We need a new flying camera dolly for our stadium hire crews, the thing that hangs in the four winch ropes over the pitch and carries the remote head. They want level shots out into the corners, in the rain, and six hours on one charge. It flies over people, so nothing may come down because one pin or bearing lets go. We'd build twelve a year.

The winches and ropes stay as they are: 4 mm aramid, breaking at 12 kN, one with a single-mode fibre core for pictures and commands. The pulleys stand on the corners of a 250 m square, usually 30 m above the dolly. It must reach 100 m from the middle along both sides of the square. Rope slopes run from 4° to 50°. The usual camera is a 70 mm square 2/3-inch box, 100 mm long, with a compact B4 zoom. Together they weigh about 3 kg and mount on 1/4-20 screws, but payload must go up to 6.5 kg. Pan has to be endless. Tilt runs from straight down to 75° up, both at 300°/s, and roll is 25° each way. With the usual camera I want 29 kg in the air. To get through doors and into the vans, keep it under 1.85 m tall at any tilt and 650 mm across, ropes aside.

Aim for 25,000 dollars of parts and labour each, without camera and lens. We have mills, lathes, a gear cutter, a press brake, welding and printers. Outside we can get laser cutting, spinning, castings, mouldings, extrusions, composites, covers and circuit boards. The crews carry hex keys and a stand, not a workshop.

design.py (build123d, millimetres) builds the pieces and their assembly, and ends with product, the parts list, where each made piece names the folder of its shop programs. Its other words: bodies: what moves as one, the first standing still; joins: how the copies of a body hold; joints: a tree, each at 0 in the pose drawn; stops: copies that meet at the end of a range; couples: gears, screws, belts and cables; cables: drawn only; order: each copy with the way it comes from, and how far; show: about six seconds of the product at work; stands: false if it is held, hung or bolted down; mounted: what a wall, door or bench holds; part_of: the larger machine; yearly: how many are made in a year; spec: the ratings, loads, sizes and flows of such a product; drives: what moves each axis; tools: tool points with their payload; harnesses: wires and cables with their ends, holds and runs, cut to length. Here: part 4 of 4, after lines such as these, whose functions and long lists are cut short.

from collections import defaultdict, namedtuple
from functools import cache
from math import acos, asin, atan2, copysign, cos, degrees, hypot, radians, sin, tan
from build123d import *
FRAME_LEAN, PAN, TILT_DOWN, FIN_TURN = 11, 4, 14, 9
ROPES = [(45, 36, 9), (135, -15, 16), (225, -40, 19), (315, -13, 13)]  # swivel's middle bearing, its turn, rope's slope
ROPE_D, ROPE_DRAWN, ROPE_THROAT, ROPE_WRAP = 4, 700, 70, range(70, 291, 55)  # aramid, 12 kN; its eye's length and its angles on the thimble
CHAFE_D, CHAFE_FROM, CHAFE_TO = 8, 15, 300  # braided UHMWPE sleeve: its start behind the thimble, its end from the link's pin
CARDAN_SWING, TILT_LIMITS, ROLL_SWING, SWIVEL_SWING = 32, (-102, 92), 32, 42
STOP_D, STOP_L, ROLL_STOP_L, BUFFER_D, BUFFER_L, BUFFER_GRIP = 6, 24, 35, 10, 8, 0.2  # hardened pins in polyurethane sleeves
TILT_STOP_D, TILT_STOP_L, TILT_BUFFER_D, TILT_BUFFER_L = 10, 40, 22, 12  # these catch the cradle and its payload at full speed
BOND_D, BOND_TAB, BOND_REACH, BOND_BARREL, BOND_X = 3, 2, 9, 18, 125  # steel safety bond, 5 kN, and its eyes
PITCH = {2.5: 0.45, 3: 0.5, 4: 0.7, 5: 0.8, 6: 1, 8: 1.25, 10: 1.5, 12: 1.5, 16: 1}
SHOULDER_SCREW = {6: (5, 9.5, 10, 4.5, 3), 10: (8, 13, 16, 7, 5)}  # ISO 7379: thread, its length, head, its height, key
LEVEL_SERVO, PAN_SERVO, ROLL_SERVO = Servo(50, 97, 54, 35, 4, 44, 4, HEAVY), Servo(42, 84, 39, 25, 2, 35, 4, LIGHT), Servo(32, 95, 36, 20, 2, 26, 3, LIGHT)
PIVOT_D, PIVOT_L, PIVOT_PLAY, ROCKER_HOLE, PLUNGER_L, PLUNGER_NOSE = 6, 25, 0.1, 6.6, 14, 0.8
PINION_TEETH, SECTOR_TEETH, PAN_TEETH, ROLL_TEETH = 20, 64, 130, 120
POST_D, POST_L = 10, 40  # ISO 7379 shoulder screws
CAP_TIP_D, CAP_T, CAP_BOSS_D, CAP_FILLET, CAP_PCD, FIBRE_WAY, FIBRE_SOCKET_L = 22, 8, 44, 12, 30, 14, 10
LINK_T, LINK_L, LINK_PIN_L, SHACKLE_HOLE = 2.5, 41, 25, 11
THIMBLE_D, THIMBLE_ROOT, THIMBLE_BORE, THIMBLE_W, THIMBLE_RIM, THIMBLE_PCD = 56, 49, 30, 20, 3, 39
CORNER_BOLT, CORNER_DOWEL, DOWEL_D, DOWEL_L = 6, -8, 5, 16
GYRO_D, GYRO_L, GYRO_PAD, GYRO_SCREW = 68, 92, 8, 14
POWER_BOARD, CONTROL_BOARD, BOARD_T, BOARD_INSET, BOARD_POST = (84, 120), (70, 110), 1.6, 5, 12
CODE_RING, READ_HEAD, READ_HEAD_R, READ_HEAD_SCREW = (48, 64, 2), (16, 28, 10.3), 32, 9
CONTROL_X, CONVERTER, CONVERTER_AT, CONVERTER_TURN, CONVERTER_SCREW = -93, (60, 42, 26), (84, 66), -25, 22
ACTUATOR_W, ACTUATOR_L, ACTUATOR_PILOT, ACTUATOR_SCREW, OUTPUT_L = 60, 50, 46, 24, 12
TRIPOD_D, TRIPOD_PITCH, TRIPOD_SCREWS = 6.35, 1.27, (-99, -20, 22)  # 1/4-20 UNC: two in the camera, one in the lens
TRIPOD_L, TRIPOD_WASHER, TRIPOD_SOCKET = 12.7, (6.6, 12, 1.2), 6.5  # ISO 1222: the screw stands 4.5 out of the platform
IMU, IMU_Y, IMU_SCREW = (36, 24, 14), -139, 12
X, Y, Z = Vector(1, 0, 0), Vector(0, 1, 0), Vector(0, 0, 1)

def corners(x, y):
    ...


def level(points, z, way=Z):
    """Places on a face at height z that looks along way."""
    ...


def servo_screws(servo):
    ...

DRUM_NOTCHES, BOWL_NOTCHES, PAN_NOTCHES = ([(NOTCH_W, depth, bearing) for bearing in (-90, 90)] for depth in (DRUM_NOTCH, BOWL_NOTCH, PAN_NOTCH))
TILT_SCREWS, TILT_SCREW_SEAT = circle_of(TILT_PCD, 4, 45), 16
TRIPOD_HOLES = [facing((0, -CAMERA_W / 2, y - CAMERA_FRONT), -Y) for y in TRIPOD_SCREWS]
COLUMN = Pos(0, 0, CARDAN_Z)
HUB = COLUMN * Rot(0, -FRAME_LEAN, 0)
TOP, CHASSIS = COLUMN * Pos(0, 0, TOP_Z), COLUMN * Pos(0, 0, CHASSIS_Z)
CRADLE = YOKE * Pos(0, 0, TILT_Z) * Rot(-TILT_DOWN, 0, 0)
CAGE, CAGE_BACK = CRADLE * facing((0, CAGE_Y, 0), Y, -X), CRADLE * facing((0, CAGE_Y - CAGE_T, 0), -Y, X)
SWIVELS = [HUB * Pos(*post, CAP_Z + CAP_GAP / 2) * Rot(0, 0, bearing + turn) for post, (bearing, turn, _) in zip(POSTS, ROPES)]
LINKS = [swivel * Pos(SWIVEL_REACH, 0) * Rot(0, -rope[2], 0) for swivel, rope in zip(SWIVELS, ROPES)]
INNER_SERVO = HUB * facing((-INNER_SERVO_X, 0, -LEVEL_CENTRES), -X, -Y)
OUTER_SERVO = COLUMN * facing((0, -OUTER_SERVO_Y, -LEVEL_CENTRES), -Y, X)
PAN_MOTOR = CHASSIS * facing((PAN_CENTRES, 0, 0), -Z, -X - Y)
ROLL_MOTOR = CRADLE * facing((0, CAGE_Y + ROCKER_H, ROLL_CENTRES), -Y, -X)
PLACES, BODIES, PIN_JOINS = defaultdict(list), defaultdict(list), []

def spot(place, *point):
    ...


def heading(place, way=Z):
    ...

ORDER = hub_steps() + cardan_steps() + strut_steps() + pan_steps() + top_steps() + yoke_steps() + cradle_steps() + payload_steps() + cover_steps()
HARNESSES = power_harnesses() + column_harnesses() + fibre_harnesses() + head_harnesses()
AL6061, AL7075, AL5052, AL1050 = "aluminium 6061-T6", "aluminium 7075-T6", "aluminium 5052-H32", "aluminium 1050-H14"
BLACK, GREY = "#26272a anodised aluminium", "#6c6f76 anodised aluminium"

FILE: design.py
MADE = {
    (AL7075, BLACK): ["Cross member", "Anchor cap", "Swivel", "Pan spindle", "Roll wheel", "Roll ring", "Drive axle", "Idler axle", "Anchor plate"],
    (AL7075, GREY): ["Side bar", "End bar"],
    (AL6061, "#b3241c anodised aluminium"): ["Fibre pot"],
    (AL6061, GREY): ["Strut", "Yoke beam", "Yoke arm", "Cradle frame"],
    (AL6061, BLACK): ["Thimble", "Inner bracket", "Outer bracket", "Strut clamp", "Drive clamp", "Clamp strap", "Knee", "Top plate", "Bowl post", "Battery post", "Switch block",
                      "Pan chassis", "Pan rocker", "Head catch", "Pan housing", "Pan clamp ring", "Spindle cap", "Slip ring bridge", "Yoke flange", "Tilt housing", "Drive cheek", "Idler cheek",
                      "Roll clamp ring", "Roll bracket", "Camera platform", "Battery strap", "Pinion guard", "Hood hoop", "Sleeve hoop"],
    (AL5052, GREY): ["Cross fin", "Keel fin", "Beam lid"],
    (AL5052, "#3a3a3a paint"): ["Battery drum", "Pan drum"],
    (AL1050, "black paint"): ["Bowl"],
    ("stainless steel 304", "stainless steel"): ["Link plate"],
    ("stainless steel 303", "stainless steel"): ["Cardan pin"],
    ("stainless steel 420", "stainless steel"): ["Sector", "Levelling pinion"],
    ("alloy steel 42CrMo4", "blackened steel"): ["Head pinion"],
    ("mild steel S235", "zinc steel"): ["Trim weight"],
    ("mild steel S235", "black paint"): ["Head weight"],
    ("PA12", "black plastic"): ["Nip guard"],
    ("foam", "black foam"): ["Battery pad", "Near seal", "Far seal"],
    ("fabric", "black fabric"): ["Camera hood", "Lens sleeve"],
    ("FR4", "green plastic"): ["Power board", "Control board"],
}


def threads(places, size, depth, pitch=None, male=False):
    return [{"male": male, "d": size, "pitch": pitch or PITCH[size], "from": spot(p), "to": spot(p, 0, 0, -depth)} for p in places]


def bought(name, finish, material, grams, tapped=None):
    return {"bought": name, "finish": finish, "material": material, "grams": grams, **({"threads": tapped} if tapped else {})}


def shouldered(size, length, grams):
    thread, thread_l = SHOULDER_SCREW[size][:2]
    return bought(f"ISO 7379 shoulder screw {size} x {length}, M{thread}", "stainless steel", "stainless steel", grams, threads([Pos(0, 0, -length)], thread, thread_l, male=True))


def servo_pieces(piece, name, servo, grams, shaft_grams):
    return {piece: bought(name, "black paint", "steel", grams, threads(level(servo_screws(servo), 0), servo.thread, 8)), f"{piece} shaft": bought(name, "steel", "steel", shaft_grams)}


SERVO = "brushless servo gearmotor 24 V {} W {} N m, {} mm planetary gearbox {}:1{}, with CANopen drive (50 V at most) and multiturn absolute encoder"
TILT_UNIT = "strain wave servo actuator size 11, 100:1, 24 V 40 W, IP65, with crossed-roller bearing, CANopen drive (50 V at most) and absolute encoder"
SLIP_RING = "capsule slip ring 22 mm, 2 rings 10 A, 4 rings 3 A and one 75 ohm HD-SDI channel"
PAN_ROLLERS, ROLL_ROLLERS = "crossed-roller bearing RB5013 UU CC0, 50 x 80 x 13", "crossed-roller bearing RA11008 UU CC0, 110 x 126 x 8"
STANDARDS = {"Cap screw": "ISO4762", "Button screw": "ISO7380", "Set screw": "ISO4026", "Lock nut": "ISO10511"}
PIECES = {
    **{name: {"folder": name.lower().replace(" ", "_"), "material": material, "finish": finish} for (material, finish), names in MADE.items() for name in names},
    **{name: {"bought": f"{standard} {name.split()[-1]}", "finish": "stainless steel"} for name in PLACES for kind, standard in STANDARDS.items() if name.startswith(kind)},
    **servo_pieces("Levelling servo", SERVO.format(80, 0.17, LEVEL_SERVO.d, 70, ", IP65, power-off brake 0.1 N m"), LEVEL_SERVO, 930, 32),
    **servo_pieces("Pan servo", SERVO.format(80, 0.17, PAN_SERVO.d, 8, " of 3 arcmin play"), PAN_SERVO, 430, 12),
    **servo_pieces("Roll servo", SERVO.format(45, 0.06, ROLL_SERVO.d, 14, " of 3 arcmin play"), ROLL_SERVO, 300, 12),
    "Tilt actuator": bought(TILT_UNIT, "black paint", "aluminium", 480, threads(level(corners(ACTUATOR_SCREW, ACTUATOR_SCREW), 0), 4, 8)),
    "Tilt output": bought(TILT_UNIT, "steel", "steel", 140, threads(level(TILT_SCREWS, OUTPUT_L), 4, 9)),
    "Cardan bearing outer": {"bought": "BEARING 6002"}, "Cardan bearing inner": {"bought": "BEARING 6002"},
    "Tilt bearing outer": {"bought": "BEARING 6804"}, "Tilt bearing inner": {"bought": "BEARING 6804"},
    "Pan bearing outer": bought(PAN_ROLLERS, "steel", "steel", 160), "Pan bearing inner": bought(PAN_ROLLERS, "steel", "steel", 110),
    "Roll bearing outer": bought(ROLL_ROLLERS, "steel", "steel", 80), "Roll bearing inner": bought(ROLL_ROLLERS, "steel", "steel", 70),
    "Pan seal": bought("radial shaft seal 58 x 72 x 8", "black rubber", "rubber NBR", 20),
    "Swivel post": shouldered(POST_D, POST_L, 39), "Link pin": shouldered(POST_D, LINK_PIN_L, 30), "Rocker screw": shouldered(PIVOT_D, PIVOT_L, 9),
    "Spring plunger": bought("spring plunger M6 x 14 with ball and locking patch, 25 N", "stainless steel", "stainless steel", 2, threads([Pos()], 6, PLUNGER_L, male=True)),
    "Thumb screw": bought("DIN 464 knurled thumb screw M4 x 10 with locking patch", "blackened steel", "stainless steel", 8, threads([Pos()], 4, 10, male=True)),
    "Tripod screw": bought("socket cap screw 1/4-20 UNC x 1/2", "stainless steel", "stainless steel", 5, threads([Pos()], TRIPOD_D, TRIPOD_L, TRIPOD_PITCH, True)),
    "Tripod washer": bought("plain washer 1/4 inch, 1.2 thick", "stainless steel", "stainless steel", 1),
    "Pin washer": bought("DIN 7349 thick washer M6", "stainless steel", "stainless steel", 5),
    "Dowel": {"bought": f"ISO2338 {DOWEL_D}x{DOWEL_L}"},
    **{f"Stop pin {d}x{length}": bought(f"ISO 8734 hardened dowel pin {d} x {length}", "stainless steel", "stainless steel", grams)
       for d, length, grams in ((STOP_D, STOP_L, 5), (STOP_D, ROLL_STOP_L, 8), (TILT_STOP_D, TILT_STOP_L, 24))},
    "Buffer": bought("polyurethane buffer sleeve 6 x 10 x 8, 90 Shore A", "black rubber", "rubber PU", 1),
    "Tilt buffer": bought("polyurethane buffer sleeve 10 x 22 x 12, 80 Shore A", "black rubber", "rubber PU", 4),
    "Bond eye": bought("angled swage eye M6 for 3 mm wire rope", "stainless steel", "stainless steel", 6),
    "Standoff": bought("hexagon standoff M3 x 12, male-female", "stainless steel", "stainless steel", 2, threads([Pos()], 3, 5.5, male=True) + threads([Pos(0, 0, BOARD_POST)], 3, 8)),
    "Gland": {"bought": "GLAND M12"},
    "Fibre socket": bought("IP68 push-pull fibre socket M12 with single-mode pigtail", "black paint", "brass", 15, threads([Pos()], 12, FIBRE_SOCKET_L, male=True)),
    "Charge socket": bought("IP68 push-pull socket M16, two poles 10 A", "black paint", "brass", 25, threads([Pos()], 16, 12, male=True)),
    "Supply bush": bought("strain-relief grommet for a 12 mm hole and a 7.2 mm cable", "black rubber", "rubber EPDM", 1),
    "Bundle bush": bought("strain-relief grommet for a 12 mm hole and a 4.7 mm cable", "black rubber", "rubber EPDM", 1),
    "Coax bush": bought("strain-relief grommet for a 16 mm hole", "black rubber", "rubber EPDM", 2),
    "Bundle clip": bought("cable P-clip 4.7 mm", "black plastic", "PA6", 1),
    "Coax clip": bought("cable P-clip 2.6 mm", "black plastic", "PA6", 1),
    "Battery pack": bought("lithium-ion battery pack 7S3P 25.2 V 9.3 Ah 235 Wh, with 10 A protection circuit, balancer and thermistor", "black plastic", "ABS", 1300),
    "Gyro": bought("spinning-mass gyro stabiliser 24 V 10 W with built-in inverter (18 to 36 V)", "black paint", "aluminium", 950, threads(level([(-GYRO_SCREW, 0), (GYRO_SCREW, 0)], 0), 5, 12)),
    "Stop switch": bought("latching mushroom stop switch M16, 40 mm head, IP65, 30 V DC 5 A", "red plastic", "PA6", 30, threads([Pos()], 16, 12, male=True)),
    "Code ring": bought("magnetic code ring 48 x 64, 18 bit", "steel", "steel", 20),
    "Read head": bought("absolute encoder read head 18 bit, SSI, 3.3 V, air gap 0.7", "black plastic", "PA6", 8, threads(level([(0, -READ_HEAD_SCREW), (0, READ_HEAD_SCREW)], 0), 3, 7)),
    "Slip ring stator": bought(SLIP_RING, "black plastic", "PA6", 45), "Slip ring rotor": bought(SLIP_RING, "black plastic", "PA6", 15),
    "Fibre converter": bought("single-mode fibre converter, HD-SDI and serial data, 12 V 5 W", "aluminium", "aluminium", 120,
                              threads(level([(-CONVERTER_SCREW, 0), (CONVERTER_SCREW, 0)], 0, -Z), 4, 8)),
    "Inertial sensor": bought("inertial measurement unit with CAN, 12 V 1 W", "orange paint", "aluminium", 30, threads(level([(-IMU_SCREW, 0), (IMU_SCREW, 0)], 0, -Z), 3, 7)),
    "Camera": bought("2/3-inch HD box camera, B4 mount with lens contacts, 12 V 14 W", "dark grey paint", "aluminium", 900, threads(TRIPOD_HOLES[:2], TRIPOD_D, TRIPOD_SOCKET, TRIPOD_PITCH)),
    "Lens": bought("2/3-inch B4 compact remote-control zoom lens 13 x 6, without grip, with zoom, focus and iris servos", "black paint", "aluminium", 2000, threads(TRIPOD_HOLES[2:], TRIPOD_D, TRIPOD_SOCKET, TRIPOD_PITCH)),
}

# The struts are squeezed by their clamps' straps; with these screws loose and the dolly on its stand they slide, to balance another payload.
# Screws that have no lock nut or locking patch are set with medium threadlocker
JOINS = [
    *[[f"Cardan bearing outer-{k}", bar, "press"] for k, bar in enumerate(("End bar-1", "Side bar-1", "Side bar-2", "End bar-2"), 1)],
    *PIN_JOINS,
    ["Pan seal-1", "Pan housing-1", "press"],
    ["Code ring-1", "Spindle cap-1", "glue"],
    ["Tilt bearing outer-1", "Idler cheek-1", "press"],
    *[[f"Battery pad-{k}", "Battery strap-1", "glue"] for k in range(1, 5)],
    ["Supply bush-1", "Top plate-1", "snap"], ["Bundle bush-1", "Tilt housing-1", "press"], ["Coax bush-1", "Tilt housing-2", "press"],
    ["Near seal-1", "Knee-1", "glue"], ["Far seal-1", "Knee-3", "glue"],
    ["Camera hood-1", "Hood hoop-1", "glue"], ["Lens sleeve-1", "Sleeve hoop-1", "glue"],
]


def hinge(name, on, moves, place, way, travel=None, **more):
    return {"name": name, "type": "hinge", "on": on, "moves": moves, "at": spot(place), "axis": heading(place, way), **({"range": travel} if travel else {}), **more}


# In flight the column stays upright and the hub tips in its ropes, by 20 degrees 100 m from the middle of a 250 m field, and by 29 at 110 m.
# The ropes touch nothing up to there. In rigging the controller stops at 15 degrees, as from 17 a sleeved rope can lie on a rounded edge
JOINTS = [
    hinge("inner cardan", "hub", "frame", HUB, X, [-CARDAN_SWING, CARDAN_SWING]),
    hinge("outer cardan", "frame", "column", COLUMN, Y, [-CARDAN_SWING - FRAME_LEAN, CARDAN_SWING - FRAME_LEAN]),
    hinge("pan", "column", "yoke", CHASSIS, Z),
    hinge("tilt", "yoke", "cradle", CRADLE, X, [limit + TILT_DOWN for limit in TILT_LIMITS]),
    hinge("roll", "cradle", "camera", CAGE, Z, [-ROLL_SWING, ROLL_SWING]),
    hinge("inner pinion", "hub", "inner pinion", INNER_SERVO, -Z),
    hinge("outer pinion", "column", "outer pinion", OUTER_SERVO, Z),
    hinge("pan pinion", "column", "pan pinion", PAN_MOTOR, -Z),
    hinge("roll pinion", "cradle", "roll pinion", ROLL_MOTOR, -Z),
    *[hinge(f"swivel {k}", "hub", f"swivel {k}", place, Z, [-SWIVEL_SWING - rope[1], SWIVEL_SWING - rope[1]], holds_by="load") for k, (place, rope) in enumerate(zip(SWIVELS, ROPES), 1)],
    # A link is loose only without load: in use its rope's pull sets its slope, 4 to 50 degrees
    *[hinge(f"link {k}", f"swivel {k}", f"link {k}", place, -Y, slack=True) for k, place in enumerate(LINKS, 1)],
]


# What meets at the low and at the high end of each limited axis
STOPS = {"inner cardan": 2 * [["Buffer-2", "Sector-2"]], "outer cardan": 2 * [["Buffer-1", "Sector-1"]],
         "roll": [["Buffer-3", "Camera platform-1"], ["Buffer-4", "Camera platform-1"]], "tilt": [["Tilt buffer-1", "Yoke arm-1"], ["Tilt buffer-2", "Yoke arm-1"]]}


def round_thimble(k, link, angle, onward=0):
    """A rope's point on its thimble, or further along the tangent there."""
    place = link * Pos(LINK_L, 0) * Rot(0, -angle, 0)
    return [f"link {k}", spot(place, (THIMBLE_ROOT + ROPE_D) / 2, 0, onward), heading(place)]


def lower_leg(k, link):
    return [round_thimble(k, link, ROPE_WRAP[-1], CHAFE_FROM), [f"link {k}", spot(link, LINK_L + ROPE_THROAT, 0, 0), heading(link, X)]]


def rope(k, link):
    """An aramid rope with a fibre core: from the winch's side, round the thimble and back to its throat."""
    # It is spliced at the throat, and runs on to a mast and a winch; here it stops short and moves with the hub
    run = [[body, spot(link, x, 0, 0), heading(link, -X)] for body, x in (("hub", ROPE_DRAWN), (f"link {k}", LINK_L + ROPE_THROAT))]
    return {"d": ROPE_D, "finish": "light grey plastic", "through": [*run, *[round_thimble(k, link, a) for a in ROPE_WRAP], *lower_leg(k, link)]}


def chafe_sleeve(k, link):
    """Covers the lower leg of a rope's eye, its splice, and the stretch that passes the frame and the struts."""
    return {"d": CHAFE_D, "finish": "light grey plastic", "through": [*lower_leg(k, link), [f"link {k}", spot(link, CHAFE_TO, 0, 0), heading(link, X)]]}


def safety_bond():
    """A slack steel rope that hangs the column from the hub if a cardan pin fails."""
    start, end = ([body, spot(eye, BOND_REACH, 0, BOND_BARREL), heading(eye, way)] for body, eye, way in zip(("hub", "column"), PLACES["Bond eye"], (Z, -Z)))
    return {"d": BOND_D, "finish": "black plastic", "through": [start, ["column", spot(COLUMN, 62, 100, -105), heading(COLUMN, (-1, 2, 0))], end]}


product = {
    "name": "Cable camera dolly",
    "yearly": 12,  # made to order
    "part_of": "four-winch stadium cable camera",
    "stands": False,
    "mounted": ["Anchor cap-1"],  # nothing is bolted to it: the hub hangs in the four ropes
    "pieces": PIECES,
    "bodies": dict(BODIES),
    "joins": JOINS,
    "joints": JOINTS,
    "stops": [{"joint": joint["name"], "at": at, "between": pair} for joint in JOINTS if joint["name"] in STOPS for at, pair in zip(joint["range"], STOPS[joint["name"]])],
    "couples": [
        {"follows": "inner pinion", "drive": "inner cardan", "ratio": -SECTOR_TEETH / PINION_TEETH, "between": ["Levelling pinion-1", "Sector-2"]},
        {"follows": "outer pinion", "drive": "outer cardan", "ratio": -SECTOR_TEETH / PINION_TEETH, "between": ["Levelling pinion-2", "Sector-1"]},
        {"follows": "pan pinion", "drive": "pan", "ratio": -PAN_TEETH / PINION_TEETH, "between": ["Head pinion-1", "Pan spindle-1"]},
        {"follows": "roll pinion", "drive": "roll", "ratio": -ROLL_TEETH / PINION_TEETH, "between": ["Head pinion-2", "Roll wheel-1"]},
    ],
    # Rated torque = motor x gearbox x spur stage x efficiency: 0.17 x 70 x 3.2 x 0.85, 0.17 x 8 x 6.5 x 0.92, 0.06 x 14 x 6 x 0.8.
    # In flight the ropes give the hub only 6 to 32 N m to push against, and the controller keeps the levelling torque under that.
    "drives": [
        {"joint": "inner cardan", "by": ["Levelling servo-1", "Levelling servo shaft-1"], "rated": 32, "peak": 42, "speed": 60, "brake": True},
        {"joint": "outer cardan", "by": ["Levelling servo-2", "Levelling servo shaft-2"], "rated": 32, "peak": 42, "speed": 60, "brake": True},
        {"joint": "pan", "by": ["Pan servo-1", "Pan servo shaft-1"], "rated": 8, "peak": 13, "speed": 360},
        {"joint": "tilt", "by": ["Tilt actuator-1", "Tilt output-1"], "rated": 4.2, "peak": 11, "speed": 360},
        {"joint": "roll", "by": ["Roll servo-1", "Roll servo shaft-1"], "rated": 4, "peak": 7, "speed": 360},
    ],
    "tools": [{"on": "Camera platform-1", "at": spot(CRADLE), "payload_kg": 6.5}],
    # Rails, from four 25.2 V packs through diodes. The packs are charged in place, 29.4 V and 5 A by the harness Charge, with a 6.3 A fuse.
    #   +24V, the drives: 20 A fuse and 30 A relay, two AWG14 each way in Supply; 13.5 A at all rated torques, 22 A at all peaks for seconds, 3 A mean.
    #        Each servo outlet has a 5 A fuse (AWG20), the head's 6.3 A (AWG18, 10 A rings; 7.7 A peak). A 10 ohm shunt takes the braking energy from 33 V.
    #   AUX, all else: 5 A fuse, then the stop button, 2.2 A. It feeds the relay's coil, so the button cuts everything. A 2 A fuse guards the gyros.
    #   12 V, 3 A and 3.3 V, 0.5 A: converters on the control board, from AUX.
    # Levelling and pan servos: own drives and encoders, 24 V and CAN by the harnesses Inner servo, Outer servo and Pan servo.
    # Tilt actuator, roll servo (24 V), inertial sensor, camera and lens (12 V): CAN, by Slip ring feed, Slip ring tail and Head.
    # Pan encoder: 3.3 V and SSI by Encoder. Gyros: AUX from the power board. Fibre converter: 12 V and serial by Converter.
    # Video: camera, Head video, Slip ring coax, slip ring, Video, converter, Fibre, Pigtail, hub socket, Rope tail.
    # Brakes: each levelling drive lifts its own, which holds 0.1 x 70 x 3.2 = 22 N m without power. The head is balanced and has none.
    # The column's centre of mass hangs 19 mm under the cardan, and within 2 mm of the axis at any pan angle.
    "cables": [cable(k, link) for cable in (rope, chafe_sleeve) for k, link in enumerate(LINKS, 1)] + [safety_bond()],
    "harnesses": HARNESSES,
    "order": ORDER,
    "show": [
        {"move": {"outer cardan": -22, "inner cardan": 8, "tilt": -30}, "seconds": 1.3},
        {"move": {"outer cardan": 6, "inner cardan": -6, "pan": 170, "tilt": 14}, "seconds": 1.7},
        {"move": {"outer cardan": 0, "inner cardan": 0, "roll": 30, "tilt": 45}, "seconds": 1},
        {"move": {"pan": 270, "roll": -30, "tilt": -76}, "seconds": 1.3},
        {"move": {"pan": 360, "roll": 0, "tilt": 0}, "seconds": 1.2},
    ],
    "spec": {"grams": 29000, "volts": 25.2, "watts": 130, "run_hours": 6, "mates": [["Camera-1", "1/4-20"]]},
}
